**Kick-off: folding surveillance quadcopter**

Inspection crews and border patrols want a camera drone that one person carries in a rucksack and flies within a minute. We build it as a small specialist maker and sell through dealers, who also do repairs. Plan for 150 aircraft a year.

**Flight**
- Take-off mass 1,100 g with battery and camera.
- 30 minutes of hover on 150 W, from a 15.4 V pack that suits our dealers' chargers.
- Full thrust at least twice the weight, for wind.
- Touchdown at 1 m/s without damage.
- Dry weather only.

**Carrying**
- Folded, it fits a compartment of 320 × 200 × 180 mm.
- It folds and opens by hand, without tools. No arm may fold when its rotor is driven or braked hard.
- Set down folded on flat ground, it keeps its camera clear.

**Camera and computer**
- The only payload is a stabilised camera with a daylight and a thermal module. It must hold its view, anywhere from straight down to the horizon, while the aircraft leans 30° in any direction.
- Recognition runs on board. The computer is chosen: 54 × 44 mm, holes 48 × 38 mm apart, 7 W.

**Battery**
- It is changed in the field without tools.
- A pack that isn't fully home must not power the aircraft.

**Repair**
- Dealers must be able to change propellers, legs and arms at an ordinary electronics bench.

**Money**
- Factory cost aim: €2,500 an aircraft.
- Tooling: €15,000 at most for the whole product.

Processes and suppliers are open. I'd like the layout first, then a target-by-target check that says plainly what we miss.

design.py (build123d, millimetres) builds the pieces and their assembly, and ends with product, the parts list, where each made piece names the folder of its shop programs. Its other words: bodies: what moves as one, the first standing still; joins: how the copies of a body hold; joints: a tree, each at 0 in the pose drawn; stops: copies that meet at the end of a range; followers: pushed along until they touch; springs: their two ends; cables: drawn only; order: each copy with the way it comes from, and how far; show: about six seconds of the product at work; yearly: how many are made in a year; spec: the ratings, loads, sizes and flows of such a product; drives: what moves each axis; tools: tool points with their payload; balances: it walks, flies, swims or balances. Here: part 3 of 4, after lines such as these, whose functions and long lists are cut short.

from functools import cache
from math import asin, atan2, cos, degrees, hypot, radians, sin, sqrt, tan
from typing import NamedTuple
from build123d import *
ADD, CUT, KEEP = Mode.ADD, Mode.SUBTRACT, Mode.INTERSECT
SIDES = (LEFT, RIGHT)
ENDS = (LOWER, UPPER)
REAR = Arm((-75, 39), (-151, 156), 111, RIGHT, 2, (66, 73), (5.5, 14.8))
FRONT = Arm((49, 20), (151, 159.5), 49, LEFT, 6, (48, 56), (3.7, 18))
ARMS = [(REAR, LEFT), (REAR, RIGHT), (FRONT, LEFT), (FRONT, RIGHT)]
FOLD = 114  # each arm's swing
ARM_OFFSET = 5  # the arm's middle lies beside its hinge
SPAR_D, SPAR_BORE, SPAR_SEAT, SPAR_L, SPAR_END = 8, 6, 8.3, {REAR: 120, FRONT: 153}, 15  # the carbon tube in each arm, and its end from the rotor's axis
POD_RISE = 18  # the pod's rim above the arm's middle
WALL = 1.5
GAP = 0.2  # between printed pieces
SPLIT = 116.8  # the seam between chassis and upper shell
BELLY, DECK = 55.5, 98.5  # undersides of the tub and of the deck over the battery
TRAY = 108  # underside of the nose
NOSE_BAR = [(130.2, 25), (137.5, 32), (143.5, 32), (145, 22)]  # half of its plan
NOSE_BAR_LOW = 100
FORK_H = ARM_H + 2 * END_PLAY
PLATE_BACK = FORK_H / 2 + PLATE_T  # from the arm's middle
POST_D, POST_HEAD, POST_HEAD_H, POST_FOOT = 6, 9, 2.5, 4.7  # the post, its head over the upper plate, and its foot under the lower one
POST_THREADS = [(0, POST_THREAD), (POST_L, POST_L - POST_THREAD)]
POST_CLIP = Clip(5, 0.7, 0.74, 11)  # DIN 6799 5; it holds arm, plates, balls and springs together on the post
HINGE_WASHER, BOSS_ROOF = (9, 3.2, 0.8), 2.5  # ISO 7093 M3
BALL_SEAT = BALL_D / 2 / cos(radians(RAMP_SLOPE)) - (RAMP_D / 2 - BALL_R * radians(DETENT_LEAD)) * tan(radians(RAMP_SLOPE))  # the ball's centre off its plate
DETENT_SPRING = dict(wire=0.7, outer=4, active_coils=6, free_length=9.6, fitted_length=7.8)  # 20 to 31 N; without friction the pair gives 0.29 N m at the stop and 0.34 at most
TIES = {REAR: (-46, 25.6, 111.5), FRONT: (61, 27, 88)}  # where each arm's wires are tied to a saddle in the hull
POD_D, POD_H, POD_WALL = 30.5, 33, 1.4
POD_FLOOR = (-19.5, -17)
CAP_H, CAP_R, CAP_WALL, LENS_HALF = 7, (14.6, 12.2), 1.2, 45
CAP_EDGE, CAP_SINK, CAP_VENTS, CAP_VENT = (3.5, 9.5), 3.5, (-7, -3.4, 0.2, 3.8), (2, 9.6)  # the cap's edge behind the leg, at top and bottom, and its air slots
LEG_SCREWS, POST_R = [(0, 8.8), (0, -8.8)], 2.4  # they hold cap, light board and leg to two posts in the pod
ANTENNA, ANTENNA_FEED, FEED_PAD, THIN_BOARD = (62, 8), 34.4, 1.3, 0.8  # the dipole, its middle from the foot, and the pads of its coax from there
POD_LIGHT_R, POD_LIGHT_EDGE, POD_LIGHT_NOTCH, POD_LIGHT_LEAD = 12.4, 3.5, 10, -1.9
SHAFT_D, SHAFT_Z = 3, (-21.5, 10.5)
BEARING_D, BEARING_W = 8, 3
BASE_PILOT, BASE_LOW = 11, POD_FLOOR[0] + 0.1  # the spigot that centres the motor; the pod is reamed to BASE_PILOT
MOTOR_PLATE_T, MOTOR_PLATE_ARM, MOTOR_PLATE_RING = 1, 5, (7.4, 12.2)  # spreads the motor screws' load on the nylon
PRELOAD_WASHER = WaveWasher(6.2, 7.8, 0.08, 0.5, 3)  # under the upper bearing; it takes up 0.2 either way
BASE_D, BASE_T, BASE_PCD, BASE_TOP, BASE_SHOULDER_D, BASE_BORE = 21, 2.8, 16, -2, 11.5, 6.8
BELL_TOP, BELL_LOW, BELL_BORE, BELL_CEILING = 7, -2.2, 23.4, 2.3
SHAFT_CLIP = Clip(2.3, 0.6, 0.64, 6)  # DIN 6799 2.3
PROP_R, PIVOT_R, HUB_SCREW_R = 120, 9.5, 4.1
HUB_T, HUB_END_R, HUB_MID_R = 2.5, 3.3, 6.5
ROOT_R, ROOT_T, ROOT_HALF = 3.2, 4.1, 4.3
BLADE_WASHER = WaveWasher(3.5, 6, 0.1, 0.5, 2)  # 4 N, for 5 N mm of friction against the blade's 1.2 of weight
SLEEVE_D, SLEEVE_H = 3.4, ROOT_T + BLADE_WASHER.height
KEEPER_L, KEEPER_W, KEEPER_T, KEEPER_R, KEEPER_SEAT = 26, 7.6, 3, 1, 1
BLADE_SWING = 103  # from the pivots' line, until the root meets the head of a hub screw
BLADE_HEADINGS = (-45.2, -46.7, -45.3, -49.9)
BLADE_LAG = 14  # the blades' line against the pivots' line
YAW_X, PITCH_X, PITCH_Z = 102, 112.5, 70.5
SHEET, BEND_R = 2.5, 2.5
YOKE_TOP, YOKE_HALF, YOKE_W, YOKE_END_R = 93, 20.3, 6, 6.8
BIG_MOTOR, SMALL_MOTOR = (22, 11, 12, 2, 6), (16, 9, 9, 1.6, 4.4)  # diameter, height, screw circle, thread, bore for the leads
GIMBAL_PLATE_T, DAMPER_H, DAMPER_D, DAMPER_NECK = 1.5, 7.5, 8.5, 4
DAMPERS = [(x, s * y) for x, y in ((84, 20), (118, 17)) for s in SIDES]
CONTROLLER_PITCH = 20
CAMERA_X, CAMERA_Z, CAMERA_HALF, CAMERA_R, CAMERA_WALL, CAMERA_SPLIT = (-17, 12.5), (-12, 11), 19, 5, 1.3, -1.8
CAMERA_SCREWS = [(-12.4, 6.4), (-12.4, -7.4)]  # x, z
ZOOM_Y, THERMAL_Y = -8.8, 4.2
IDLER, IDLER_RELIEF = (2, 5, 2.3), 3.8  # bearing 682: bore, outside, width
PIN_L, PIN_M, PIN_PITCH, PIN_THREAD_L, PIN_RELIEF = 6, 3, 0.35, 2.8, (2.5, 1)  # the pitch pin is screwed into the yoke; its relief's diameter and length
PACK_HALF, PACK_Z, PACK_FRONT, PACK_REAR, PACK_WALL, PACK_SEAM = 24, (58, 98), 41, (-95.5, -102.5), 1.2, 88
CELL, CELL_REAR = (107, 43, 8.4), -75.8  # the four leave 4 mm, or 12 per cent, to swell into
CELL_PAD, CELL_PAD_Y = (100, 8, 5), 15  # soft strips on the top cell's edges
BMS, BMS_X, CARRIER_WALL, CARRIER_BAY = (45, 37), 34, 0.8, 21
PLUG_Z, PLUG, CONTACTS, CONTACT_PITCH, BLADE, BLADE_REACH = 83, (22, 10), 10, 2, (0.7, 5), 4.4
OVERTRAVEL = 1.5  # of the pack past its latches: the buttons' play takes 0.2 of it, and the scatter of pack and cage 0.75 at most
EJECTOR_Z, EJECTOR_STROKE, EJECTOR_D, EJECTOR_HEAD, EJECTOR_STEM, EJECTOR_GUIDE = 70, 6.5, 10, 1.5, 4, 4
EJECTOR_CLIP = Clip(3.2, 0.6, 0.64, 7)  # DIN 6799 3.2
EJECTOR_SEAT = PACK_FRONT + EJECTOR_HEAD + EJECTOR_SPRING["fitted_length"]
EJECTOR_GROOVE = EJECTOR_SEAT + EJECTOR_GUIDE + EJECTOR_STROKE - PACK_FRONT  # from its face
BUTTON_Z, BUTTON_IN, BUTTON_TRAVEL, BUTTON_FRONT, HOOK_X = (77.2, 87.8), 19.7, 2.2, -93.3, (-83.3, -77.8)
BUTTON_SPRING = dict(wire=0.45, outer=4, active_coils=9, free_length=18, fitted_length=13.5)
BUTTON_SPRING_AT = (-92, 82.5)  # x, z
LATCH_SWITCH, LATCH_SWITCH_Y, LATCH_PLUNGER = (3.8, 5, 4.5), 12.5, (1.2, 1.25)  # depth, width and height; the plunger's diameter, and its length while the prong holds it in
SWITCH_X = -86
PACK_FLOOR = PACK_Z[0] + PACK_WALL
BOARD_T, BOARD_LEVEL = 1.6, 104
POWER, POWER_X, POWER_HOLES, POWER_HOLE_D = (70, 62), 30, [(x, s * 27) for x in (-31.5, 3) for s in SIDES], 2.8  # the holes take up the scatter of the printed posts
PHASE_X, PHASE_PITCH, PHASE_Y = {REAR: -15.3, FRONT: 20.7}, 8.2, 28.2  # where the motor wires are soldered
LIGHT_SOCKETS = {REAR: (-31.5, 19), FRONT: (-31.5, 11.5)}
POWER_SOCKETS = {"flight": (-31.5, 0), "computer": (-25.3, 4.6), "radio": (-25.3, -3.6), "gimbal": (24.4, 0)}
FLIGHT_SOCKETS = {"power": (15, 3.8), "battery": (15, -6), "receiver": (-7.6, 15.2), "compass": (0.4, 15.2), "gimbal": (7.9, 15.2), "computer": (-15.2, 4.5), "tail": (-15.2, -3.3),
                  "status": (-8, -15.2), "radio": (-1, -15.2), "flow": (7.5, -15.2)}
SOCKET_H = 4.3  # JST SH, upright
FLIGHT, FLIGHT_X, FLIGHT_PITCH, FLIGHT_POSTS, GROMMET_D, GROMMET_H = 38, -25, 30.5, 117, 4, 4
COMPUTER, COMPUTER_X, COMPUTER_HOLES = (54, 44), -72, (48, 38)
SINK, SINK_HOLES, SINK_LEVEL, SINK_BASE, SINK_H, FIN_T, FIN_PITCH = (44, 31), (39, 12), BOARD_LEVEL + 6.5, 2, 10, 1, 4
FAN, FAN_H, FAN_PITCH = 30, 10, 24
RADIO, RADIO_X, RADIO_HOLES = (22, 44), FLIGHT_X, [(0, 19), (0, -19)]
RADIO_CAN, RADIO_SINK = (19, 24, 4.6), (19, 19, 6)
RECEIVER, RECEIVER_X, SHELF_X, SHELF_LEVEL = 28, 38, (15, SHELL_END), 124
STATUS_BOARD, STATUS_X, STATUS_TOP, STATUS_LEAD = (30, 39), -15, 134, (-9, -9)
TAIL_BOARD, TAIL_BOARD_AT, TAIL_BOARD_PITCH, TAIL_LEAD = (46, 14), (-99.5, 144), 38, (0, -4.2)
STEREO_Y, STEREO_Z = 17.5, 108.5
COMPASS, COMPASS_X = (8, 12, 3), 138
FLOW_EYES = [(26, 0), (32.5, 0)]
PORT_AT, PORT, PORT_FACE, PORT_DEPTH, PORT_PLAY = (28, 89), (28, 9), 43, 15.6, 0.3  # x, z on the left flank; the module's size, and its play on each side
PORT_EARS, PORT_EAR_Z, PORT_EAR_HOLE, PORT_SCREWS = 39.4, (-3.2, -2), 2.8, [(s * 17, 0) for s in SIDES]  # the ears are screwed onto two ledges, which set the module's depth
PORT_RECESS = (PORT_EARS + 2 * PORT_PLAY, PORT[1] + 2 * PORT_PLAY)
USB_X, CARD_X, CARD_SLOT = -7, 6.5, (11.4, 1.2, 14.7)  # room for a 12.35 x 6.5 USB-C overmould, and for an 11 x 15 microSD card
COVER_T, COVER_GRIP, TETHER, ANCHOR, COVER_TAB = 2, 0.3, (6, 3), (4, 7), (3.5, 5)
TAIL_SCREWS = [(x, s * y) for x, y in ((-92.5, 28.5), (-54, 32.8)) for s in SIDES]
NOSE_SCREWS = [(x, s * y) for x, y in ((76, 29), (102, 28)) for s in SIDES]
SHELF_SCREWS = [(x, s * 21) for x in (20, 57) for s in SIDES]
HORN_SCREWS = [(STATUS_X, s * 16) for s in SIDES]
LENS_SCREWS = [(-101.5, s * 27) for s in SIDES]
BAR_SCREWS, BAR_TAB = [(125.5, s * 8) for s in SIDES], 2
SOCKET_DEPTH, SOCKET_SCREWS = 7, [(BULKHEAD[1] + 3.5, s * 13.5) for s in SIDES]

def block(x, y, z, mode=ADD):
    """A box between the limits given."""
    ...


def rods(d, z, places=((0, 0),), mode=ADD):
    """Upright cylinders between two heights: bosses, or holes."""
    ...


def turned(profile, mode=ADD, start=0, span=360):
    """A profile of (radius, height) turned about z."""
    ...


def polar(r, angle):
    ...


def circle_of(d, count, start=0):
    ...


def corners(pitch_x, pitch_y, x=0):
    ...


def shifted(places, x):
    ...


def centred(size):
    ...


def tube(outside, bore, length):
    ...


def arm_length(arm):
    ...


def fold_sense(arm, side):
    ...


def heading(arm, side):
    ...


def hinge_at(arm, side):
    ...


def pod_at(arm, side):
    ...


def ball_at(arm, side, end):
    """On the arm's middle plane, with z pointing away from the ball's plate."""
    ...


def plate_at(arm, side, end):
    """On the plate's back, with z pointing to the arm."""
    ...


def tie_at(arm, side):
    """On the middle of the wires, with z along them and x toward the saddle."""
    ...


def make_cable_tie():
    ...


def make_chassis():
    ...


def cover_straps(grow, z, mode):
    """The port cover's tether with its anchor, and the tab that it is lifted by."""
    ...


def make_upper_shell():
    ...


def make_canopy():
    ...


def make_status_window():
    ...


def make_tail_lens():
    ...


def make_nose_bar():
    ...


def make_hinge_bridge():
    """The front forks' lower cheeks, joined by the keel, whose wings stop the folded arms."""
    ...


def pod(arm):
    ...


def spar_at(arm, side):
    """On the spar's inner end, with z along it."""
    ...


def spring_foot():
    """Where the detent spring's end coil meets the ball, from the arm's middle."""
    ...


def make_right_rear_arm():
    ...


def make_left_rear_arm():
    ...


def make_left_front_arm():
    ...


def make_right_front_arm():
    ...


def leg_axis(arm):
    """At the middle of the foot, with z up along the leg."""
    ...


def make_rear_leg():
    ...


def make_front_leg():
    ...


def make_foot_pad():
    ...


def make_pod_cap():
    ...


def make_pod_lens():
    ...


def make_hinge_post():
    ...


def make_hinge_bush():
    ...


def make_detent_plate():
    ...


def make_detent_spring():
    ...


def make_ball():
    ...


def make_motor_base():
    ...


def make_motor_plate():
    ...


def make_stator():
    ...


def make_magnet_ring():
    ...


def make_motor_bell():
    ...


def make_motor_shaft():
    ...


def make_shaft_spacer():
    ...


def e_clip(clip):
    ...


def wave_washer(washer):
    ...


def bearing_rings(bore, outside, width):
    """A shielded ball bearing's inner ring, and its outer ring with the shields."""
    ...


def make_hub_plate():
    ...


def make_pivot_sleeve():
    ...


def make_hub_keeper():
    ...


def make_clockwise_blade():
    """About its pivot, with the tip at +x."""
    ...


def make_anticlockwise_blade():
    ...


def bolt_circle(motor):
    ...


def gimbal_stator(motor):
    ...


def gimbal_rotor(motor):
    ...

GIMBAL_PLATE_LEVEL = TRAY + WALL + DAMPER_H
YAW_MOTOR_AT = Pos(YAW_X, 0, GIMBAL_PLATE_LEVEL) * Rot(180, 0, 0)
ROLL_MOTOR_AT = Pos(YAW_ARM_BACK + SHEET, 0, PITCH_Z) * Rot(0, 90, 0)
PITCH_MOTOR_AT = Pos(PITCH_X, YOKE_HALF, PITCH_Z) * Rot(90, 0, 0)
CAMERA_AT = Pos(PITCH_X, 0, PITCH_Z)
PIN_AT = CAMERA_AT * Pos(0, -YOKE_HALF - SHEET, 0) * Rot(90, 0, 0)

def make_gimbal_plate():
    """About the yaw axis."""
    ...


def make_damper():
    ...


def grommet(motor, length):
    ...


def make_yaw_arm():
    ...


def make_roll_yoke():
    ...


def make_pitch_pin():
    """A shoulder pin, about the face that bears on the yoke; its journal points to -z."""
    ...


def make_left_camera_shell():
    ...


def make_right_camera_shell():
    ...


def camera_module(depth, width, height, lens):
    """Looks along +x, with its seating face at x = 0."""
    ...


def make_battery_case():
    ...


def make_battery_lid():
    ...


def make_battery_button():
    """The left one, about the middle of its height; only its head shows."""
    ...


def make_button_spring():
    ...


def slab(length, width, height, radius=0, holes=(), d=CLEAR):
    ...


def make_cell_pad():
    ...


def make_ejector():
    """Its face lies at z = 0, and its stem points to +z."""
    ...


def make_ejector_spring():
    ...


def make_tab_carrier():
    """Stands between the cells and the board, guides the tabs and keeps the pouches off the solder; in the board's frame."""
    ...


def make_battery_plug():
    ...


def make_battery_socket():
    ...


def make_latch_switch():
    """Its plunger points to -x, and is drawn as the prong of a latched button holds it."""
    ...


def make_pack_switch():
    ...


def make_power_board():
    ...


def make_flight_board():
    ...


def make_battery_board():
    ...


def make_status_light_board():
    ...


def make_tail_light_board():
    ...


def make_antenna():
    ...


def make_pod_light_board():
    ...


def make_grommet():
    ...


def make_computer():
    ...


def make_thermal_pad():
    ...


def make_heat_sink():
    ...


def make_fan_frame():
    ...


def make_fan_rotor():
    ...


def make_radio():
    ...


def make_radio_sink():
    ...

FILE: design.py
def make_receiver():
    with BuildPart() as part:
        add(slab(RECEIVER, RECEIVER, 4, 2))
        with Locations((0, 0, 4)):
            add(slab(25, 25, 4, 3))  # ceramic patch
    return part.part


def make_receiver_pad():
    return slab(RECEIVER - 2, RECEIVER - 2, 2)


def make_gimbal_controller():
    posts = corners(CONTROLLER_PITCH, CONTROLLER_PITCH)
    with BuildPart() as part:
        rods(4, (0, 3), posts)
        with Locations((0, 0, 3)):
            add(slab(CONTROLLER_PITCH + 5, CONTROLLER_PITCH + 5, 1.2, 2.5))
        block((-10, 5), (-7, 7), (4.2, 6))
        rods(2, (0, 3.4), posts, CUT)
    return part.part


def make_flow_sensor():
    with BuildPart() as part:
        block((FLOW_EYES[0][0] - 3.2, FLOW_EYES[1][0] + 3.2), (-6, 6), (0, 6))
        rods(4.7, (-1.4, 0), FLOW_EYES)
    return part.part


def make_data_port():
    """Its mouths, USB-C and microSD, face +z."""
    with BuildPart() as part:
        block(centred(PORT[0]), centred(PORT[1]), (-PORT_DEPTH, 0))
        chamfer(part.edges().group_by(Axis.Z)[0], 0.5)
        block(centred(PORT_EARS), centred(PORT[1]), PORT_EAR_Z)
        rods(PORT_EAR_HOLE, PORT_EAR_Z, PORT_SCREWS, CUT)
        with BuildSketch(), Locations((USB_X, 0)):
            SlotOverall(8.4, 2.6)
        extrude(amount=-6.2, mode=CUT)
        with Locations((CARD_X, 0)):
            block(centred(CARD_SLOT[0]), centred(CARD_SLOT[1]), (-CARD_SLOT[2], 0), CUT)
    return part.part


def make_port_cover():
    with BuildPart() as part:
        add(slab(PORT_RECESS[0] + COVER_GRIP, PORT_RECESS[1] + COVER_GRIP, COVER_T))
        cover_straps(0, (0, COVER_T), ADD)
    return part.part


# Screws, to their standards' sizes
def screw(d, length, head_d, head_h, socket=0.0, point=0.3):
    with BuildPart() as part:
        dome = 0.15 if socket and head_h >= d else head_h / 2
        turned([(0, -length), (d / 2 - min(point, 0.4 * d), -length), (d / 2, point - length), (d / 2, 0), (head_d / 2, 0), (head_d / 2, head_h - dome), (head_d / 2 - dome, head_h), (0, head_h)])
        with BuildSketch(Plane.XY.offset(head_h)):
            if socket:
                RegularPolygon(socket / 2, 6, major_radius=False)
            else:
                Rectangle(d, d / 4)
                Rectangle(d / 4, d)
        extrude(amount=-head_h / 2, mode=CUT)
    return part.part


def tapping_screw(length):
    return screw(2.2, length, 4.2, 1.8, point=1.7)


def pan_screw(d, length):
    return screw(d, length, *{1.6: (3.2, 1.3), 2: (4, 1.6), 3: (5.6, 2.4)}[d])


def cap_screw(length):
    return screw(2, length, 3.8, 2, 1.5)


def button_screw(length):
    return screw(3, length, 5.7, 1.65, 2)


# Places
def downward(places, z, at=Pos()):
    """Screws whose heads bear at z, driven down."""
    return [at * Pos(x, y, z) for x, y in places]


def upward(places, z, at=Pos()):
    return [at * Pos(x, y, z) * Rot(180, 0, 0) for x, y in places]


def spin(arm, side):
    """+1 for a rotor that turns anticlockwise, seen from above. Each turns the way its arm folds, so that its reaction presses the arm on the open stop."""
    return fold_sense(arm, side)


def blade_lag(arm, side):
    return BLADE_LAG + 2 * (spin(arm, side) > 0)


PODS = [pod_at(*a) for a in ARMS]
HINGES = [hinge_at(*a) for a in ARMS]
BALLS = [ball_at(*a, end) for a in ARMS for end in ENDS]
ROTORS = [Pos(pod.position) * Rot(0, 0, way - BLADE_LAG) for pod, way in zip(PODS, BLADE_HEADINGS)]
HUB_TOP = BELL_TOP + HUB_T
PIVOTS = [[rotor * Rot(0, 0, turn) * Pos(PIVOT_R, 0, HUB_TOP) for turn in (0, 180)] for rotor in ROTORS]
BLADES_AT = [[pivot * Rot(0, 0, blade_lag(*a)) for pivot in pair] for pair, a in zip(PIVOTS, ARMS)]
CELL_X = CELL_REAR + CELL[0] / 2
BUTTONS = [Pos(0, 0, sum(BUTTON_Z) / 2) * Rot(90 - 90 * side, 0, 0) for side in SIDES]
LATCH_SWITCHES = [Pos(CELL_REAR - 1.6, side * LATCH_SWITCH_Y, BUTTON_Z[0] - GAP) for side in SIDES]
BUTTON_SPRINGS = [Pos(BUTTON_SPRING_AT[0], side * BUTTON_IN, BUTTON_SPRING_AT[1]) * Rot(90 * side, 0, 0) for side in SIDES]
# The dipole's +x, its ground arm, points up the leg: the coax lies along that arm, with which its braid makes a quarter-wave choke, and the driven arm is free
ANTENNA_AT = leg_axis(REAR) * Location(Plane((-THIN_BOARD / 2, 0, ANTENNA_FEED), x_dir=(0, 0, 1), z_dir=(1, 0, 0)))
EJECTOR_AT = Pos(PACK_FRONT, 0, EJECTOR_Z) * Rot(0, 90, 0)
TAIL_BOARD_PLACE = Location(Plane((TAIL_BOARD_AT[0] + BOARD_T, 0, TAIL_BOARD_AT[1]), x_dir=(0, -1, 0), z_dir=(-1, 0, 0)))
BMS_PLACE = Location(Plane((BMS_X, 0, PACK_FLOOR + BMS[1] / 2), x_dir=(0, 1, 0), z_dir=(1, 0, 0)))
PORT_PLACE = Pos(PORT_AT[0], PORT_FACE - COVER_T - GAP, PORT_AT[1]) * Rot(-90, 0, 0)
IDLER_PLACE = CAMERA_AT * Pos(0, -CAMERA_HALF, 0) * Rot(-90, 0, 0)
CAMERA_FRONT = CAMERA_X[1] - CAMERA_WALL
FLIGHT_HOLES = corners(FLIGHT_PITCH, FLIGHT_PITCH, FLIGHT_X)
AXIS = [(0, 0)]
FORK_TOP, BOSS_TOP = FRONT.level + FORK_H / 2, FRONT.level + PLATE_BACK + POST_HEAD_H + BOSS_ROOF
POST_FEET = [hinge * Pos(0, 0, -PLATE_BACK - POST_FOOT) for hinge in HINGES]
POST_ENDS = [foot * Rot(180, 0, 0) for foot in POST_FEET], [Pos(FRONT.hinge[0], side * FRONT.hinge[1], BOSS_TOP) for side in SIDES]
FAN_TOP, STACK_TOP = SINK_LEVEL + SINK_H + FAN_H, PACK_FLOOR + 4 * CELL[2]
THERMISTOR, THERMISTOR_X = (25, 3.6, 0.5), 0

if __name__ == "__main__":
    short_tapper, long_tapper, m2x4, m2x5 = tapping_screw(6.5), tapping_screw(9.5), pan_screw(2, 4), pan_screw(2, 5)
    inner_ring, outer_ring = bearing_rings(SHAFT_D, BEARING_D, BEARING_W)
    idler_inner, idler_outer = bearing_rings(*IDLER)
    big_stator, big_rotor = gimbal_stator(BIG_MOTOR), gimbal_rotor(BIG_MOTOR)
    bearing_seats = [pod * Pos(0, 0, z) for pod in PODS for z in (BASE_LOW, BASE_TOP - BEARING_W)]
    big, small = bolt_circle(BIG_MOTOR), bolt_circle(SMALL_MOTOR)

    def each(places, piece):
        return [place * piece for place in places]

    def on_all(frames, where):
        return [place for frame in frames for place in where(frame)]

    assembly = Compound(children=[
        Pos() * make_chassis(),  # Chassis-1
        Pos() * make_upper_shell(),  # Upper shell-1
        Pos() * make_canopy(),  # Canopy-1
        Pos() * make_status_window(),  # Status window-1
        Pos() * make_tail_lens(),  # Tail lens-1
        Pos() * make_nose_bar(),  # Nose bar-1
        Pos() * make_hinge_bridge(),  # Hinge bridge-1
        *each(upward(TAIL_SCREWS, SPLIT - 4), long_tapper),  # Tail screw
        *each(upward(NOSE_SCREWS, TRAY), long_tapper),  # Nose screw
        *each(upward(SHELF_SCREWS, SHELF_LEVEL), short_tapper),  # Canopy screw
        *each(upward(HORN_SCREWS, STATUS_TOP - BOARD_T), long_tapper),  # Status board screw
        *each(downward(LENS_SCREWS, DECK + WALL + 6), short_tapper),  # Lens screw
        *each(downward(BAR_SCREWS, TRAY + WALL + BAR_TAB), short_tapper),  # Nose bar screw
        HINGES[0] * make_left_rear_arm(),  # Left rear arm-1
        HINGES[1] * make_right_rear_arm(),  # Right rear arm-1
        HINGES[2] * make_left_front_arm(),  # Left front arm-1
        HINGES[3] * make_right_front_arm(),  # Right front arm-1
        *each([spar_at(*a) for a in ARMS[:2]], tube(SPAR_D, SPAR_BORE, SPAR_L[REAR])),  # Rear spar
        *each([spar_at(*a) for a in ARMS[2:]], tube(SPAR_D, SPAR_BORE, SPAR_L[FRONT])),  # Front spar
        *each(POST_FEET, make_hinge_post()),  # Hinge post
        *each([foot * Pos(0, 0, POST_FOOT - POST_CLIP.thickness) for foot in POST_FEET], e_clip(POST_CLIP)),  # Post clip
        *each([hinge * Pos(0, 0, -FORK_H / 2) for hinge in HINGES], make_hinge_bush()),  # Hinge bush
        *each([plate_at(*a, end) for a in ARMS for end in ENDS], make_detent_plate()),  # Detent plate
        *each([ball * Pos(0, 0, BALL_SEAT - FORK_H / 2) for ball in BALLS], make_ball()),  # Detent ball
        *each([ball * Pos(0, 0, spring_foot()) for ball in BALLS], make_detent_spring()),  # Detent spring
        *each(POST_ENDS[0] + POST_ENDS[1], tube(*HINGE_WASHER)),  # Hinge washer
        *each([end * Pos(0, 0, HINGE_WASHER[2]) for end in POST_ENDS[0]], button_screw(8)),  # Lower hinge screw
        *each([end * Pos(0, 0, HINGE_WASHER[2]) for end in POST_ENDS[1]], button_screw(8)),  # Upper hinge screw
        *each([tie_at(*a) for a in ARMS], make_cable_tie()),  # Cable tie
        *each(PODS[:2], make_rear_leg()),  # Rear leg
        *each(PODS[2:], make_front_leg()),  # Front leg
        *each([pod * Pos(sum(a.foot) / 2 - 0.8, 0, -a.level - POD_RISE) for pod, (a, _) in zip(PODS, ARMS)], make_foot_pad()),  # Foot pad
        *each([pod * ANTENNA_AT for pod in PODS[:2]], make_antenna()),  # Antenna
        *each(PODS, make_pod_cap()),  # Pod cap
        *each(PODS[:2], make_pod_lens()),  # Red pod lens
        *each(PODS[2:], make_pod_lens()),  # Green pod lens
        *each([pod * Pos(0, 0, -POD_H) * Rot(180, 0, 0) for pod in PODS[:2]], make_pod_light_board()),  # Red light board
        *each([pod * Pos(0, 0, -POD_H) * Rot(180, 0, 0) for pod in PODS[2:]], make_pod_light_board()),  # Green light board
        *each(on_all(PODS, lambda pod: upward(LEG_SCREWS, CAP_SINK - POD_H - CAP_H, pod)), tapping_screw(16)),  # Leg screw
        *each(PODS, make_motor_base()),  # Motor base
        *each(PODS, make_stator()),  # Stator
        *each(bearing_seats, outer_ring),  # Motor bearing outer ring
        *each(bearing_seats, inner_ring),  # Motor bearing inner ring
        *each([pod * Pos(0, 0, BASE_TOP - BEARING_W - PRELOAD_WASHER.height) for pod in PODS], wave_washer(PRELOAD_WASHER)),  # Preload washer
        *each([pod * Pos(0, 0, POD_FLOOR[0] - MOTOR_PLATE_T) for pod in PODS], make_motor_plate()),  # Motor plate
        *each(on_all(PODS, lambda pod: upward(circle_of(BASE_PCD, 4, 45), POD_FLOOR[0] - MOTOR_PLATE_T, pod)), cap_screw(6)),  # Motor screw
        *each(ROTORS, make_motor_bell()),  # Motor bell
        *each(ROTORS, make_magnet_ring()),  # Magnet ring
        *each(ROTORS, make_motor_shaft()),  # Motor shaft
        *each([rotor * Pos(0, 0, BASE_TOP) for rotor in ROTORS], make_shaft_spacer()),  # Shaft spacer
        *each([rotor * Pos(0, 0, BASE_LOW - SHAFT_CLIP.thickness - 0.02) for rotor in ROTORS], e_clip(SHAFT_CLIP)),  # Shaft clip
        *each([rotor * Pos(0, 0, BELL_TOP) for rotor in ROTORS], make_hub_plate()),  # Hub plate
        *each(on_all(ROTORS, lambda rotor: downward(circle_of(2 * HUB_SCREW_R, 2), HUB_TOP, rotor)), cap_screw(6)),  # Hub screw
        *each(sum(PIVOTS, []), make_pivot_sleeve()),  # Pivot sleeve
        *each(BLADES_AT[1] + BLADES_AT[2], make_anticlockwise_blade()),  # Anticlockwise blade
        *each(BLADES_AT[0] + BLADES_AT[3], make_clockwise_blade()),  # Clockwise blade
        *each([pivot * Pos(0, 0, ROOT_T) for pivot in sum(PIVOTS, [])], wave_washer(BLADE_WASHER)),  # Blade washer
        *each([rotor * Pos(0, 0, HUB_TOP + SLEEVE_H) for rotor in ROTORS], make_hub_keeper()),  # Hub keeper
        *each([pivot * Pos(0, 0, SLEEVE_H + KEEPER_SEAT) for pivot in sum(PIVOTS, [])], cap_screw(8)),  # Blade screw
        *each([Pos(x, y, TRAY + WALL) for x, y in DAMPERS], make_damper()),  # Gimbal damper
        Pos(YAW_X, 0, GIMBAL_PLATE_LEVEL) * make_gimbal_plate(),  # Gimbal plate-1
        Pos(YAW_X, 0, GIMBAL_PLATE_LEVEL + GIMBAL_PLATE_T) * make_gimbal_controller(),  # Gimbal controller-1
        *each(upward(corners(CONTROLLER_PITCH, CONTROLLER_PITCH, YAW_X), GIMBAL_PLATE_LEVEL), m2x4),  # Controller screw
        *each([YAW_MOTOR_AT, ROLL_MOTOR_AT], big_stator),  # Gimbal motor stator
        *each([YAW_MOTOR_AT, ROLL_MOTOR_AT], big_rotor),  # Gimbal motor rotor
        PITCH_MOTOR_AT * gimbal_stator(SMALL_MOTOR),  # Pitch motor stator-1
        PITCH_MOTOR_AT * gimbal_rotor(SMALL_MOTOR),  # Pitch motor rotor-1
        Pos() * make_yaw_arm(),  # Yaw arm-1
        Pos() * make_roll_yoke(),  # Roll yoke-1
        upward(AXIS, -GIMBAL_PLATE_T, YAW_MOTOR_AT)[0] * grommet(BIG_MOTOR, GIMBAL_PLATE_T),  # Plate grommet-1
        *each(downward(AXIS, BIG_MOTOR[1] + SHEET, YAW_MOTOR_AT) + upward(AXIS, -SHEET, ROLL_MOTOR_AT), grommet(BIG_MOTOR, SHEET)),  # Yaw arm grommet
        downward(AXIS, BIG_MOTOR[1] + SHEET, ROLL_MOTOR_AT)[0] * grommet(BIG_MOTOR, SHEET),  # Yoke grommet-1
        upward(AXIS, -SHEET, PITCH_MOTOR_AT)[0] * grommet(SMALL_MOTOR, SHEET),  # Pitch grommet-1
        *each(upward(big, -GIMBAL_PLATE_T, YAW_MOTOR_AT), m2x4),  # Yaw stator screw
        *each(downward(big, BIG_MOTOR[1] + SHEET, YAW_MOTOR_AT), m2x5),  # Yaw rotor screw
        *each(upward(big, -SHEET, ROLL_MOTOR_AT), m2x5),  # Roll stator screw
        *each(downward(big, BIG_MOTOR[1] + SHEET, ROLL_MOTOR_AT), m2x5),  # Roll rotor screw
        *each(upward(small, -SHEET, PITCH_MOTOR_AT), pan_screw(1.6, 5)),  # Pitch stator screw
        *each(downward(small, SMALL_MOTOR[1] + CAMERA_WALL, PITCH_MOTOR_AT), pan_screw(1.6, 4)),  # Pitch rotor screw
        CAMERA_AT * make_left_camera_shell(),  # Left camera shell-1
        CAMERA_AT * make_right_camera_shell(),  # Right camera shell-1
        *each(upward(CAMERA_SCREWS, -CAMERA_SPLIT - 3, CAMERA_AT * Rot(90, 0, 0)), long_tapper),  # Camera screw
        CAMERA_AT * Pos(CAMERA_FRONT, ZOOM_Y, 0) * camera_module(18, 12.6, 13, 10),  # Daylight camera-1
        CAMERA_AT * Pos(CAMERA_FRONT, THERMAL_Y, 0) * camera_module(7, 11, 12.7, 7),  # Thermal camera-1
        IDLER_PLACE * idler_outer,  # Pitch bearing outer ring-1
        IDLER_PLACE * idler_inner,  # Pitch bearing inner ring-1
        PIN_AT * make_pitch_pin(),  # Pitch pin-1
        Pos() * make_battery_case(),  # Battery case-1
        Pos() * make_battery_lid(),  # Battery lid-1
        *each([Pos(CELL_X, 0, PACK_FLOOR + k * CELL[2]) for k in range(4)], slab(*CELL, 1.5)),  # Cell
        *each([Pos(CELL_X, side * CELL_PAD_Y, STACK_TOP) for side in SIDES], make_cell_pad()),  # Cell pad
        Pos(THERMISTOR_X, 0, STACK_TOP) * slab(*THERMISTOR),  # Cell thermistor-1
        BMS_PLACE * make_tab_carrier(),  # Tab carrier-1
        BMS_PLACE * make_battery_board(),  # Battery board-1
        Pos() * make_battery_plug(),  # Battery plug-1
        Pos(SWITCH_X, 0, PACK_FLOOR) * make_pack_switch(),  # Pack switch-1
        *each(BUTTONS, make_battery_button()),  # Battery button
        *each(BUTTON_SPRINGS, make_button_spring()),  # Button spring
        *each(LATCH_SWITCHES, make_latch_switch()),  # Latch switch
        EJECTOR_AT * make_ejector(),  # Ejector-1
        EJECTOR_AT * Pos(0, 0, EJECTOR_HEAD) * make_ejector_spring(),  # Ejector spring-1
        EJECTOR_AT * Pos(0, 0, EJECTOR_GROOVE) * e_clip(EJECTOR_CLIP),  # Ejector clip-1
        Pos() * make_battery_socket(),  # Battery socket-1
        *each(downward(SOCKET_SCREWS, PLUG_Z - 3), short_tapper),  # Socket screw
        Pos(POWER_X, 0, BOARD_LEVEL) * make_power_board(),  # Power board-1
        *each(downward(shifted(POWER_HOLES, POWER_X), BOARD_LEVEL + BOARD_T), short_tapper),  # Power board screw
        Pos(RADIO_X, 0, BOARD_LEVEL) * make_radio(),  # Radio-1
        Pos(RADIO_X, 0, BOARD_LEVEL + RADIO_CAN[2]) * make_radio_sink(),  # Radio sink-1
        *each(downward(shifted(RADIO_HOLES, RADIO_X), BOARD_LEVEL + BOARD_T), short_tapper),  # Radio screw
        Pos(FLIGHT_X, 0, FLIGHT_POSTS + (GROMMET_H - BOARD_T) / 2) * make_flight_board(),  # Flight board-1
        *each(downward(FLIGHT_HOLES, FLIGHT_POSTS), make_grommet()),  # Flight board grommet
        *each(downward(FLIGHT_HOLES, FLIGHT_POSTS + GROMMET_H), long_tapper),  # Flight board screw
        Pos(COMPUTER_X, 0, BOARD_LEVEL) * make_computer(),  # AI computer-1
        *each(downward(corners(*COMPUTER_HOLES, COMPUTER_X), BOARD_LEVEL + BOARD_T), short_tapper),  # Computer screw
        Pos(COMPUTER_X, 0, SINK_LEVEL - 0.4) * make_thermal_pad(),  # Thermal pad-1
        Pos(COMPUTER_X, 0, SINK_LEVEL) * make_heat_sink(),  # Heat sink-1
        *each(downward(corners(*SINK_HOLES, COMPUTER_X), SINK_LEVEL + SINK_BASE), m2x5),  # Sink screw
        Pos(COMPUTER_X, 0, SINK_LEVEL + SINK_H) * make_fan_frame(),  # Fan frame-1
        Pos(COMPUTER_X, 0, SINK_LEVEL + SINK_H) * make_fan_rotor(),  # Fan rotor-1
        *each(downward(corners(FAN_PITCH, FAN_PITCH, COMPUTER_X)[::3], FAN_TOP), pan_screw(3, 16)),  # Fan screw
        Pos(RECEIVER_X, 0, SHELF_LEVEL + WALL) * make_receiver_pad(),  # Receiver pad-1
        Pos(RECEIVER_X, 0, SHELF_LEVEL + WALL + 2) * make_receiver(),  # Satellite receiver-1
        Pos(STATUS_X, 0, STATUS_TOP - BOARD_T) * make_status_light_board(),  # Status light board-1
        TAIL_BOARD_PLACE * make_tail_light_board(),  # Tail light board-1
        *each(upward(circle_of(TAIL_BOARD_PITCH, 2), 0, TAIL_BOARD_PLACE), short_tapper),  # Tail board screw
        *each([Pos(NOSE_BAR[-1][0] - WALL, side * STEREO_Y, STEREO_Z) for side in SIDES], camera_module(8, 10, 10, 7)),  # Stereo camera
        Pos(COMPASS_X, 0, NOSE_BAR_LOW + WALL) * slab(*COMPASS),  # Compass-1
        Pos(0, 0, FRONT.level - FORK_H / 2 - 1.5) * make_flow_sensor(),  # Flow sensor-1
        PORT_PLACE * make_data_port(),  # Data port-1
        *each(downward(PORT_SCREWS, PORT_EAR_Z[1], PORT_PLACE), short_tapper),  # Port screw
        PORT_PLACE * Pos(0, 0, GAP) * make_port_cover(),  # Port cover-1
    ])


def made(name, material, finish, folder=None, **more):
    return {name: {"folder": folder or name.lower().replace(" ", "_"), "material": material, "finish": finish, **more}}


def bought(names, what, **more):
    return {name: {"bought": what, **more} for name in names.split(", ")}


def tapped(d, pitch, places, z):
    return [{"male": False, "d": d, "pitch": pitch, "from": [x, y, z[0]], "to": [x, y, z[1]]} for x, y in places]


def gimbal_motor(name, what, motor, grams):
    _, h, _, d, _ = motor
    holes = lambda z: tapped(d, {1.6: 0.35, 2: 0.4}[d], bolt_circle(motor), z)
    return (bought(f"{name} stator", what, finish=BLACK_METAL, grams=grams[0], threads=holes((0, 3.5)))
            | bought(f"{name} rotor", what, finish=BLACK_METAL, grams=grams[1], threads=holes((h, h - 3.5))))


GREY, BLACK, BLACK_METAL = "#38383a paint", "#232325 plastic", "black anodised"
PIN_THREAD = {"male": True, "d": PIN_M, "pitch": PIN_PITCH, "from": [0, 0, -PIN_RELIEF[1]], "to": [0, 0, -PIN_THREAD_L]}
YOKE_THREAD = PIN_THREAD | {"male": False, "from": [PITCH_X, -YOKE_HALF - SHEET, PITCH_Z], "to": [PITCH_X, -YOKE_HALF, PITCH_Z]}
NYLON_PIECES = ("Chassis, Upper shell, Nose bar, Hinge bridge, Left rear arm, Right rear arm, Left front arm, Right front arm, Rear leg, Front leg, Pod cap, "
                "Left camera shell, Right camera shell, Battery case, Battery lid").split(", ")
pieces = {
    **{k: v for name in NYLON_PIECES for k, v in made(name, "PA12", GREY).items()},
    **made("Canopy", "PA12", "#dfe3e8 paint"),
    **made("Battery button", "PA12", BLACK),
    **made("Status window", "resin", "#7df0a2 plastic"),
    **made("Tail lens", "resin", "#b81c30 plastic"),
    **made("Red pod lens", "resin", "#f0405a plastic", "pod_lens"),
    **made("Green pod lens", "resin", "#4fc884 plastic", "pod_lens"),
    **made("Clockwise blade", "PA6-GF30", "#3a3a3c plastic"),
    **made("Anticlockwise blade", "PA6-GF30", "#3a3a3c plastic"),
    **made("Foot pad", "rubber", "black rubber"),
    **made("Port cover", "rubber", "black rubber"),
    **made("Receiver pad", "rubber", "black rubber"),
    **made("Cell pad", "foam", "dark grey foam"),
    **made("Ejector", "aluminium 6061-T6", BLACK_METAL),
    **made("Ejector spring", "spring steel", "spring steel"),
    **made("Pitch pin", "stainless steel 303", "blackened steel", threads=[PIN_THREAD]),
    **made("Tab carrier", "PA12", BLACK),
    **made("Motor plate", "stainless steel 304", "stainless steel"),
    **made("Hinge post", "stainless steel 303", "stainless steel", threads=[hole for z in POST_THREADS for hole in tapped(3, 0.5, [(0, 0)], z)]),
    **made("Hinge bush", "acetal (POM)", "white plastic"),
    **made("Detent plate", "stainless steel 420", "stainless steel"),
    **made("Detent spring", "spring steel", "spring steel"),
    **made("Button spring", "stainless steel 304", "stainless steel"),
    **made("Motor base", "aluminium 6061-T6", BLACK_METAL, threads=tapped(2, 0.4, circle_of(BASE_PCD, 4, 45), (POD_FLOOR[1], POD_FLOOR[1] + BASE_T))),
    **made("Motor bell", "aluminium 6061-T6", BLACK_METAL, threads=tapped(2, 0.4, circle_of(2 * HUB_SCREW_R, 2), (BELL_TOP, BELL_CEILING))),
    **made("Motor shaft", "stainless steel 420", "stainless steel"),
    **made("Shaft spacer", "stainless steel 303", "stainless steel"),
    **made("Pivot sleeve", "stainless steel 303", "stainless steel"),
    **made("Hub plate", "aluminium 7075-T6", BLACK_METAL, threads=tapped(2, 0.4, circle_of(2 * PIVOT_R, 2), (HUB_T, 0))),
    **made("Hub keeper", "aluminium 6061-T6", BLACK_METAL),
    **made("Heat sink", "aluminium 6061-T6", "aluminium", threads=tapped(3, 0.5, corners(FAN_PITCH, FAN_PITCH), (SINK_H, 0))),
    **made("Gimbal plate", "aluminium 5052-H32", BLACK_METAL),
    **made("Yaw arm", "aluminium 5052-H32", GREY),
    **made("Roll yoke", "aluminium 5052-H32", GREY, threads=[YOKE_THREAD]),
    **{k: v for name in ("Power board", "Flight board", "Battery board", "Status light board", "Tail light board", "Antenna", "Red light board", "Green light board")
       for k, v in made(name, "FR4", "green plastic").items()},
    **bought("Canopy screw, Lens screw, Nose bar screw, Socket screw, Power board screw, Radio screw, Computer screw, Tail board screw, Port screw", "TAPPING 2.2x6.5"),
    **bought("Tail screw, Nose screw, Camera screw, Flight board screw, Status board screw", "TAPPING 2.2x9.5"),
    **bought("Leg screw", "TAPPING 2.2x16"),
    **bought("Lower hinge screw, Upper hinge screw", "ISO7380 M3x8"),
    **bought("Hinge washer", "large washer ISO7093 M3, 9 x 0.8", material="mild steel", finish="zinc steel", grams=0.35),
    **bought("Motor screw", "ISO4762 M2x6"),
    **bought("Hub screw", "ISO4762 M2x6", finish="stainless steel"),
    **bought("Blade screw", "ISO4762 M2x8", finish="stainless steel"),
    **bought("Controller screw, Yaw stator screw", "ISO7045 M2x4"),
    **bought("Yaw rotor screw, Roll stator screw, Roll rotor screw, Sink screw", "ISO7045 M2x5"),
    **bought("Pitch stator screw", "ISO7045 M1.6x5"),
    **bought("Pitch rotor screw", "ISO7045 M1.6x4"),
    **bought("Fan screw", "ISO7045 M3x16"),
    **bought("Detent ball", "BALL 4", finish="stainless steel"),
    **bought("Shaft clip", "DIN6799 2.3"),
    **bought("Post clip", "DIN6799 5"),
    **bought("Ejector clip", "DIN6799 3.2"),
    **bought("Blade washer", "curved spring washer 3.5 x 6 x 0.1, 0.75 high when free, 4 N", material="spring steel", finish="stainless steel", grams=0.015, flexible=True),
    **bought("Preload washer", "wave spring washer 6.2 x 7.8 x 0.08, 0.8 high when free, 3 N", material="spring steel", finish="stainless steel", grams=0.01, flexible=True),
    **bought("Rear spar", "carbon fibre tube 8 x 6, roll-wrapped, 120 long", finish="black plastic", grams=4.1),
    **bought("Front spar", "carbon fibre tube 8 x 6, roll-wrapped, 153 long", finish="black plastic", grams=5.2),
    **bought("Stator", "frameless outrunner motor 2210, 12N14P, 920 KV, 15 A", material="copper", finish="copper", grams=19),
    **bought("Magnet ring", "frameless outrunner motor 2210, 12N14P, 920 KV, 15 A", material="steel", finish="blackened steel", grams=12),
    **bought("Motor bearing outer ring", "ball bearing MR83ZZ 3 x 8 x 3", material="steel", finish="steel", grams=0.5),
    **bought("Motor bearing inner ring", "ball bearing MR83ZZ 3 x 8 x 3", material="steel", finish="steel", grams=0.15),
    **bought("Pitch bearing outer ring", "ball bearing 682ZZ 2 x 5 x 2.3", material="steel", finish="steel", grams=0.15),

    **bought("Pitch bearing inner ring", "ball bearing 682ZZ 2 x 5 x 2.3", material="steel", finish="steel", grams=0.05),
    **gimbal_motor("Gimbal motor", "brushless gimbal motor 1806, 12 V, 6 mm hollow shaft, with bearings and magnetic encoder", BIG_MOTOR, (9, 6)),
    **gimbal_motor("Pitch motor", "brushless gimbal motor 1204, 12 V, 4.4 mm hollow shaft, with bearings and magnetic encoder", SMALL_MOTOR, (4.5, 3)),
    **bought("Gimbal damper", "gimbal damper ball 8.5 x 7.5, pull-through", material="silicone", finish="black rubber", grams=0.4),
    **bought("Plate grommet", "cable grommet for a 6 hole in 1.5 sheet", material="silicone", finish="black rubber", grams=0.02),
    **bought("Yaw arm grommet, Yoke grommet", "cable grommet for a 6 hole in 2.5 sheet", material="silicone", finish="black rubber", grams=0.03),
    **bought("Pitch grommet", "cable grommet for a 4.4 hole in 2.5 sheet", material="silicone", finish="black rubber", grams=0.02),
    **bought("Cable tie", "cable tie 2.5 wide", material="PA6", finish="black plastic", grams=0.1),
    **bought("Flight board grommet", "flight board grommet M2, for a 4 mm hole", material="silicone", finish="blue rubber", grams=0.1),
    **bought("Gimbal controller", "three-axis gimbal controller 25 x 25, 4S, 1.5 W", finish="green plastic", grams=5, threads=tapped(2, 0.4, corners(CONTROLLER_PITCH, CONTROLLER_PITCH), (0, 3.4))),
    **bought("Daylight camera", "4K zoom camera module with an inertial sensor on a lead of its own, 5 V 1 W", finish="#10141c plastic", grams=11),
    **bought("Thermal camera", "thermal camera core 160 x 120, 0.2 W", finish="#30283c plastic", grams=2),
    **bought("Stereo camera", "global shutter camera module 10 x 10, 0.2 W", finish="#10141c plastic", grams=1.5),
    **bought("Flow sensor", "optical flow and time-of-flight sensor module, 5 V 0.3 W", finish="#10141c plastic", grams=2),
    **bought("Cell", "lithium polymer pouch cell 8443107, 3.85 V, 5 Ah, 10 C, with tabs", finish="aluminium", grams=76),
    **bought("Cell thermistor", "film NTC thermistor 10k, 25 x 3.6", finish="#c98a2b plastic", grams=0.1),
    **bought("Battery plug", "battery blade connector, 8 power and 2 data ways, 45 A, 8 N at most to part, female", finish="black plastic", grams=3),
    **bought("Battery socket", "battery blade connector, 8 power and 2 data ways, 45 A, 8 N at most to part, male", finish="black plastic", grams=4.5),
    **bought("Pack switch", "sealed momentary push switch 8 mm with an LED ring, 50 mA", finish="black plastic", grams=0.8),
    **bought("Latch switch", "detector switch 5 x 4.5 x 3.8 with a plunger 2.3 long, normally open, closes when pushed in 0.6", finish="black plastic", grams=0.2),
    **bought("Radio", "video and control radio module 2.4 GHz, 5 V 3 W", finish="tin", grams=12),
    **bought("Radio sink", "self-adhesive aluminium heat sink 19 x 19 x 6", material="aluminium 6061-T6", finish="aluminium", grams=2.8),
    **bought("AI computer", "edge AI computer module on its carrier 54 x 44, 5 V 7 W", finish="green plastic", grams=26, threads=tapped(2, 0.4, corners(*SINK_HOLES), (SINK_LEVEL - BOARD_LEVEL, 2.5))),
    **bought("Thermal pad", "self-adhesive thermal pad 30 x 26 x 0.5, 6 W/mK", material="silicone", finish="pink rubber", grams=1),
    **bought("Fan frame", "axial fan 30 x 30 x 10 with brushless motor, 5 V 0.5 W, 7 m3/h", finish="black plastic", grams=5.2),
    **bought("Fan rotor", "axial fan 30 x 30 x 10 with brushless motor, 5 V 0.5 W, 7 m3/h", finish="dark grey plastic", grams=3.6),
    **bought("Satellite receiver", "GNSS receiver with 25 x 25 x 4 patch antenna, 5 V 0.3 W", finish="#c9a27e plastic", grams=14),
    **bought("Compass", "three-axis magnetometer module 8 x 12, 3.3 V 0.01 W", finish="green plastic", grams=0.5),
    **bought("Data port", "USB-C and push-push microSD port module 28 x 9 x 15.6, with two panel ears", finish="steel", grams=4.5),
}

UP, DOWN, FORE, AFT, PORTSIDE, STARBOARD = [0, 0, 1], [0, 0, -1], [1, 0, 0], [-1, 0, 0], [0, 1, 0], [0, -1, 0]
CORNERS = ["left rear", "right rear", "left front", "right front"]
FOLDED_BLADES = {REAR: 12, FRONT: 14}  # the folded blades point this far outboard of their arm


def nth(name, k, count=1):
    """The copies of a piece that belong to the k-th of several like places."""
    return [f"{name}-{k * count + n + 1}" for n in range(count)]


def all_of(name, count):
    return nth(name, 0, count)


def at(place, x=0, y=0, z=0):
    return [round(v, 3) for v in (place * Pos(x, y, z)).position]


def way(place, x=0, y=0, z=0):
    return [round(a - b, 4) for a, b in zip(at(place, x, y, z), at(place))]


def put(copies, direction=None, travel=30):
    step = {"put": [copies] if isinstance(copies, str) else copies}
    return step | {"from": direction, "travel": travel} if direction else step


def group(name, *steps):
    return {"group": name, "steps": list(steps)}


def run(d, finish, *stretches):
    """A cable through (body, place, points) stretches; at each point it heads from the one before to the one after."""
    points = [(body, Vector(at(place, *p))) for body, place, spots in stretches for p in spots]
    heads = [((p - points[max(k - 1, 0)][1]).normalized() if k else Vector()) + ((points[k + 1][1] - p).normalized() if k < len(points) - 1 else Vector()) for k, (_, p) in enumerate(points)]
    return {"d": d, "finish": finish, "through": [[body, [round(v, 2) for v in p], [round(v, 3) for v in head.normalized()]] for (body, p), head in zip(points, heads)]}


def fixed(*points):
    return "frame", Pos(), points


bodies, joins, joints, stops, followers, springs, drives, arm_steps, propeller_steps = {"frame": ["Chassis-1"]}, [], [], [], [], [], [], [], []
stowed = {}
for k, ((arm, side), corner) in enumerate(zip(ARMS, CORNERS)):
    one = lambda name: nth(name, k)[0]
    rear, sense = arm is REAR, fold_sense(arm, side)
    shell, (spar, limb) = f"{corner.capitalize()} arm-1", (nth(("Rear" if rear else "Front") + name, k % 2)[0] for name in (" spar", " leg"))
    plates, balls, coils, washers = (nth(name, k, 2) for name in ("Detent plate", "Detent ball", "Detent spring", "Blade washer"))
    lens, lamp = (nth(("Red" if rear else "Green") + name, k % 2)[0] for name in (" pod lens", " light board"))
    blades = nth("Anticlockwise blade" if spin(arm, side) > 0 else "Clockwise blade", k // 2, 2)
    outer_rings, inner_rings = nth("Motor bearing outer ring", k, 2), nth("Motor bearing inner ring", k, 2)
    antenna = nth("Antenna", k) if rear else []
    bodies[f"{corner} arm"] = [shell, spar, limb, lens, lamp, *antenna, *outer_rings, *coils, *map(one, ("Hinge bush", "Foot pad", "Pod cap", "Motor base", "Motor plate", "Preload washer", "Stator")),
                               *nth("Leg screw", k, 2), *nth("Motor screw", k, 4)]
    bodies[f"{corner} rotor"] = [*map(one, ("Motor bell", "Magnet ring", "Motor shaft", "Shaft spacer", "Shaft clip", "Hub plate", "Hub keeper")), *inner_rings, *washers,
                                 *nth("Hub screw", k, 2), *nth("Pivot sleeve", k, 2), *nth("Blade screw", k, 2)]
    # The shaft is pressed into the bell to a gauge, with retaining compound, and the rotor is then balanced with putty inside the bell. The clip holds it down.
    joins += [[spar, shell, "glue"], [lens, one("Pod cap"), "glue"], [one("Foot pad"), limb, "glue"], [one("Stator"), one("Motor base"), "glue"], [one("Magnet ring"), one("Motor bell"), "glue"],
              [one("Motor shaft"), one("Motor bell"), "press"], [one("Shaft clip"), one("Motor shaft"), "snap"], [one("Post clip"), one("Hinge post"), "snap"],
              [outer_rings[0], one("Motor base"), "press"], *[[r, one("Motor shaft"), "press"] for r in inner_rings]]
    # Before an arm folds, its hub is turned across it and both blades are laid toward the hinge.
    across = heading(arm, side) + 180 + sense * FOLDED_BLADES[arm] - 90 - (BLADE_HEADINGS[k] - BLADE_LAG)
    laid = {f"{corner} rotor": round(across % 360), f"{corner} blade 1": 90 - blade_lag(arm, side), f"{corner} blade 2": -90 - blade_lag(arm, side)}
    stowed |= laid
    joints += [{"name": f"{corner} fold", "type": "hinge", "on": "frame", "moves": f"{corner} arm", "at": at(HINGES[k]), "axis": [0, 0, sense], "range": [0, FOLD],
                "after": laid, "lifted": True, "holds_by": [balls[0], plates[0]]},
               {"name": f"{corner} rotor", "type": "hinge", "on": f"{corner} arm", "moves": f"{corner} rotor", "at": at(ROTORS[k]), "axis": UP}]
    stops += [{"joint": f"{corner} fold", "at": end, "between": [shell, shoulder]} for end, shoulder in ((0, "Chassis-1"), (FOLD, "Chassis-1" if rear else "Hinge bridge-1"))]
    for which, place, ball, plate, spring in zip(("lower", "upper"), BALLS[2 * k:], balls, plates, coils):
        name = f"{corner} {which} ball"
        bodies[name] = [ball]
        joints.append({"name": name, "type": "slide", "on": f"{corner} arm", "moves": name, "at": at(place), "axis": way(place, z=1), "range": [0, 1.3]})
        followers.append({"joint": name, "between": [ball, plate], "toward": -1})
        springs.append({"copy": spring, "from": [name, at(place, z=spring_foot())], "to": [f"{corner} arm", at(place, z=spring_foot() + DETENT_SPRING["fitted_length"])]})
    drives.append({"joint": f"{corner} rotor", "by": [one("Stator"), one("Magnet ring")], "rated": 0.09, "peak": 0.11, "speed": 52800})  # the driver measures its current and holds it to 11 A
    for n, blade in enumerate(blades):
        name, ends = f"{corner} blade {n + 1}", [s * BLADE_SWING - blade_lag(arm, side) for s in (-1, 1)]
        bodies[name] = [blade]
        joints.append({"name": name, "type": "hinge", "on": f"{corner} rotor", "moves": name, "at": at(PIVOTS[k][n]), "axis": UP, "range": ends, "holds_by": [washers[n], blade]})
        stops += [{"joint": name, "at": end, "between": [blade, nth("Hub screw", k, 2)[n]]} for end in ends]
    arm_steps += [
        # The upper bearing is pushed onto the shaft by its inner ring, with the shaft's end on the anvil. It then slides into the base, while a hollow anvil backs the lower bearing's inner ring.
        group(f"{corner} bell", put(one("Motor bell")), put(one("Motor shaft"), UP, 35), put(one("Shaft spacer"), DOWN), put([outer_rings[1], inner_rings[1]], DOWN), put(one("Magnet ring"), DOWN)),
        group(f"{corner} motor", put(one("Motor base")), put([outer_rings[0], inner_rings[0]], DOWN), put(one("Preload washer"), UP),
              put(one("Stator"), UP), put(f"@{corner} bell", UP, 35), put(one("Shaft clip"), way(ROTORS[k], -1))),
        group(f"{corner} leg", put(limb), *[put(a, way(PODS[k] * leg_axis(arm), z=-1), 80) for a in antenna], put(one("Foot pad"), DOWN)),
        group(f"{corner} cap", put(one("Pod cap")), put(lens, UP), put(lamp, UP)),
        group(f"{corner} arm", put(shell), put(spar, way(HINGES[k], -1), SPAR_L[arm] + 20), put(one("Hinge bush"), DOWN),
              put(f"@{corner} motor", UP, 35), put(one("Motor plate"), DOWN), put(nth("Motor screw", k, 4), DOWN), put(f"@{corner} leg", DOWN), put(f"@{corner} cap", DOWN, 15), put(nth("Leg screw", k, 2), DOWN),
              put(coils[1], UP), put(balls[1], UP), put(plates[1], UP), put(one("Hinge post"), UP), put(coils[0], DOWN), put(balls[0], DOWN), put(plates[0], DOWN), put(one("Post clip"), way(HINGES[k], -1)))]
    propeller_steps += [put(one("Hub plate"), UP), put(nth("Hub screw", k, 2), UP), put(nth("Pivot sleeve", k, 2), UP), put(blades, UP), put(washers, UP), put(one("Hub keeper"), UP),
                        put(nth("Blade screw", k, 2), UP)]

bodies |= {
    "gimbal yaw": ["Yaw arm-1", "Gimbal motor rotor-1", "Gimbal motor stator-2", *all_of("Yaw rotor screw", 3), *all_of("Roll stator screw", 3), *all_of("Yaw arm grommet", 2)],
    "gimbal roll": ["Roll yoke-1", "Gimbal motor rotor-2", "Pitch motor stator-1", "Pitch pin-1", "Pitch bearing inner ring-1", *all_of("Roll rotor screw", 3), *all_of("Pitch stator screw", 3),
                    "Yoke grommet-1", "Pitch grommet-1"],
    "camera": ["Left camera shell-1", "Right camera shell-1", "Pitch motor rotor-1", "Daylight camera-1", "Thermal camera-1", "Pitch bearing outer ring-1", *all_of("Pitch rotor screw", 3), *all_of("Camera screw", 2)],
    "battery": ["Battery case-1", "Battery lid-1", *all_of("Cell", 4), *all_of("Cell pad", 2), "Cell thermistor-1", "Tab carrier-1", "Battery board-1", "Battery plug-1", "Pack switch-1", *all_of("Button spring", 2), *all_of("Latch switch", 2)],
    "left button": ["Battery button-1"], "right button": ["Battery button-2"], "ejector": ["Ejector-1", "Ejector clip-1"], "fan": ["Fan rotor-1"]}
joins += [["Status window-1", "Upper shell-1", "glue"], ["Receiver pad-1", "Upper shell-1", "glue"], ["Satellite receiver-1", "Receiver pad-1", "glue"],
          ["Thermal pad-1", "AI computer-1", "glue"], ["Flow sensor-1", "Hinge bridge-1", "glue"], ["Port cover-1", "Chassis-1", "press"],
          ["Radio sink-1", "Radio-1", "glue"], ["Compass-1", "Nose bar-1", "glue"], ["Ejector clip-1", "Ejector-1", "snap"],
          *[[c, "Nose bar-1", "glue"] for c in all_of("Stereo camera", 2)], *[[c, host, "snap"] for c in all_of("Gimbal damper", 4) for host in ("Chassis-1", "Gimbal plate-1")],
          ["Daylight camera-1", "Right camera shell-1", "glue"], ["Thermal camera-1", "Left camera shell-1", "glue"], ["Pitch bearing outer ring-1", "Right camera shell-1", "glue"],
          ["Battery lid-1", "Battery case-1", "glue"], ["Pack switch-1", "Battery case-1", "glue"], *[[c, "Battery case-1", "glue"] for c in all_of("Latch switch", 2)], ["Battery plug-1", "Battery board-1", "solder"],
          ["Plate grommet-1", "Gimbal plate-1", "press"], *[[c, "Yaw arm-1", "press"] for c in all_of("Yaw arm grommet", 2)], *[[c, "Roll yoke-1", "press"] for c in ("Yoke grommet-1", "Pitch grommet-1")],
          *[[c, "Chassis-1", "tie"] for c in all_of("Cable tie", 4)],
          *[[a, b, "glue"] for a, b in zip(["Battery case-1", *all_of("Cell", 3)], all_of("Cell", 4))],
          *[[c, "Cell-4", "glue"] for c in (*all_of("Cell pad", 2), "Cell thermistor-1")], ["Tab carrier-1", "Battery board-1", "glue"]]
joints += [{"name": "gimbal yaw", "type": "hinge", "on": "frame", "moves": "gimbal yaw", "at": at(YAW_MOTOR_AT), "axis": UP, "range": [-30, 30]},
           {"name": "gimbal roll", "type": "hinge", "on": "gimbal yaw", "moves": "gimbal roll", "at": at(ROLL_MOTOR_AT), "axis": FORE, "range": [-35, 35]},
           {"name": "gimbal pitch", "type": "hinge", "on": "gimbal roll", "moves": "camera", "at": at(CAMERA_AT), "axis": STARBOARD, "range": [-135, 45]},  # it points from -90 to 30; the rest is for the aircraft's lean
           {"name": "fan", "type": "hinge", "on": "frame", "moves": "fan", "at": [COMPUTER_X, 0, SINK_LEVEL + SINK_H], "axis": UP},
           {"name": "battery", "type": "slide", "on": "frame", "moves": "battery", "at": [0, 0, PACK_Z[0]], "axis": AFT, "range": [-OVERTRAVEL, 155], "comes_out": True,
            "after": {"left button": BUTTON_TRAVEL, "right button": BUTTON_TRAVEL}, "holds_by": ["Battery button-1", "Chassis-1"]},
           {"name": "ejector", "type": "slide", "on": "frame", "moves": "ejector", "at": at(EJECTOR_AT), "axis": AFT, "range": [-OVERTRAVEL, EJECTOR_STROKE]}]
stops += [{"joint": "battery", "at": -OVERTRAVEL, "between": ["Battery case-1", "Chassis-1"]}, {"joint": "ejector", "at": EJECTOR_STROKE, "between": ["Ejector clip-1", "Chassis-1"]}]
followers.append({"joint": "ejector", "between": ["Ejector-1", "Battery case-1"], "toward": 1})
springs.append({"copy": "Ejector spring-1", "from": ["ejector", at(EJECTOR_AT, z=EJECTOR_HEAD)], "to": ["frame", [EJECTOR_SEAT, 0, EJECTOR_Z]]})
for k, name in enumerate(("left button", "right button")):
    joints.append({"name": name, "type": "slide", "on": "battery", "moves": name, "at": at(BUTTON_SPRINGS[k]), "axis": [0, -SIDES[k], 0], "range": [0, BUTTON_TRAVEL]})
    stops += [{"joint": name, "at": end, "between": [*nth("Battery button", k), "Battery case-1"]} for end in (0, BUTTON_TRAVEL)]
    springs.append({"copy": nth("Button spring", k)[0], "from": [name, at(BUTTON_SPRINGS[k])], "to": ["battery", at(BUTTON_SPRINGS[k], z=BUTTON_SPRING["fitted_length"])]})
drives += [{"joint": "gimbal yaw", "by": ["Gimbal motor stator-1", "Gimbal motor rotor-1"], "rated": 0.02, "peak": 0.035, "speed": 100},
           {"joint": "gimbal roll", "by": ["Gimbal motor stator-2", "Gimbal motor rotor-2"], "rated": 0.02, "peak": 0.035, "speed": 100},
           {"joint": "gimbal pitch", "by": ["Pitch motor stator-1", "Pitch motor rotor-1"], "rated": 0.008, "peak": 0.014, "speed": 100},
           {"joint": "fan", "by": ["Fan frame-1", "Fan rotor-1"], "rated": 0.0001, "peak": 0.0002, "speed": 51000}]


def arm_cables(k):
    """Three phase wires, the pod light's pair and, at the rear, the antenna's coax: down the spar, round the hinge post, and through a bow that gives up 14 mm as the arm folds, to their tie and their boards."""
    (arm, side), body = ARMS[k], f"{CORNERS[k]} arm"
    sense, top = fold_sense(arm, side), BOARD_LEVEL + BOARD_T

    def inward(lane, level):
        straight = [arm_length(arm) - SPAR_END, arm_length(arm) - 26, arm_length(arm) / 2, 16, 6]
        spots = [*[(x, -ARM_OFFSET - lane) for x in straight], polar(6.2 + lane, 268), polar(7 + lane, 236)]
        return body, HINGES[k], [(x, sense * y, level) for x, y in spots]

    def onward(lane, level):
        x, y, z = TIES[arm]
        if arm is REAR:
            return [(a, side * (b - lane), c + level) for a, b, c in ((-68, 29, 111), (-63.5, 23.5, 115.5), (-61, 21, 124), (-55, 22, 124), (-52, 25, 115.5), (x - 2.5, y, z), (x + 2.5, y, z), (-36, 25.6, 114))]
        return [(a - lane, side * (b - level), c) for a, b, c in ((51, 3.6, 56.5), (55, 6, 62.5), (57.5, 10.5, 73), (60, 17, 68), (x, 23, 66.5), (x, y, 73), (x, y, z - 2.5), (x, y, z + 2.5), (58.5, 34.5, 99), (56, 35, 108))]

    def entry(lane, level):
        return fixed(*([] if arm is REAR else [(FRONT.hinge[0] - lane, side * 8, FRONT.level + level)]))

    out = []
    for n, colour in enumerate(("red", "black", "white")):
        level, x = 1.5 * (n - 1), POWER_X + PHASE_X[arm] + PHASE_PITCH * (n - 1)
        landing = [(x - 8, side * 26, 114 + level)] if arm is REAR else [(x, side * 32, 113.5)]
        out.append(run(1.3, f"{colour} plastic", (body, PODS[k], [(10.2, -level, -13.9), (12, -level / 2, -15.5 + level / 2)]), inward(0.8, level), entry(0.8, level),
                       fixed(*onward(0.8, level), *landing, (x, side * PHASE_Y, top + 4), (x, side * PHASE_Y, top))))
    x, y = POWER_X + LIGHT_SOCKETS[arm][0], side * LIGHT_SOCKETS[arm][1]
    for pole, colour, level in ((-1, "red", -1.6), (1, "black", -0.6)):
        landing = [(-14, side * 22.5 + pole / 2, 119)] if arm is REAR else [(46, side * 24, 118 + pole / 2), (12, y + pole / 2, 118)]
        out.append(run(0.8, f"{colour} plastic", (body, PODS[k], [(POD_LIGHT_LEAD, -1.8 * pole, -POD_H), (0, -pole, -27), (6, -pole, -23), (11, -pole / 2, -20.4)]), inward(-0.8, level), entry(-0.8, level),
                       fixed(*onward(-0.8, level), *landing, (x, y + pole / 2, top + 8), (x, y + pole / 2, top + SOCKET_H))))
    if arm is REAR:
        out.append(run(1.1, "black plastic", (body, PODS[k] * leg_axis(arm), [(1, 0, ANTENNA_FEED + FEED_PAD), (1, 0, 70), (0, 0, 104), (0, 0, 118)]), (body, PODS[k], [(7.5, 0, -24), (11, 0, -19.4)]),
                       inward(-0.8, 0.8), fixed(*onward(-0.8, 0.8)[:-1], (-38.5, side * 23.5, 110), (-35, side * 19, 108.6), (RADIO_X - 7, side * 15.5, BOARD_LEVEL + 3.2))))
    return out


def beside(points, x=0, y=0):
    return [(a + x, b + y, c) for a, b, c in points]


def power_socket(name, rise=0):
    return POWER_X + POWER_SOCKETS[name][0], POWER_SOCKETS[name][1], BOARD_LEVEL + BOARD_T + SOCKET_H + rise


def flight_socket(name, rise=0):
    return FLIGHT_X + FLIGHT_SOCKETS[name][0], FLIGHT_SOCKETS[name][1], FLIGHT_POSTS + (GROMMET_H + BOARD_T) / 2 + SOCKET_H + rise
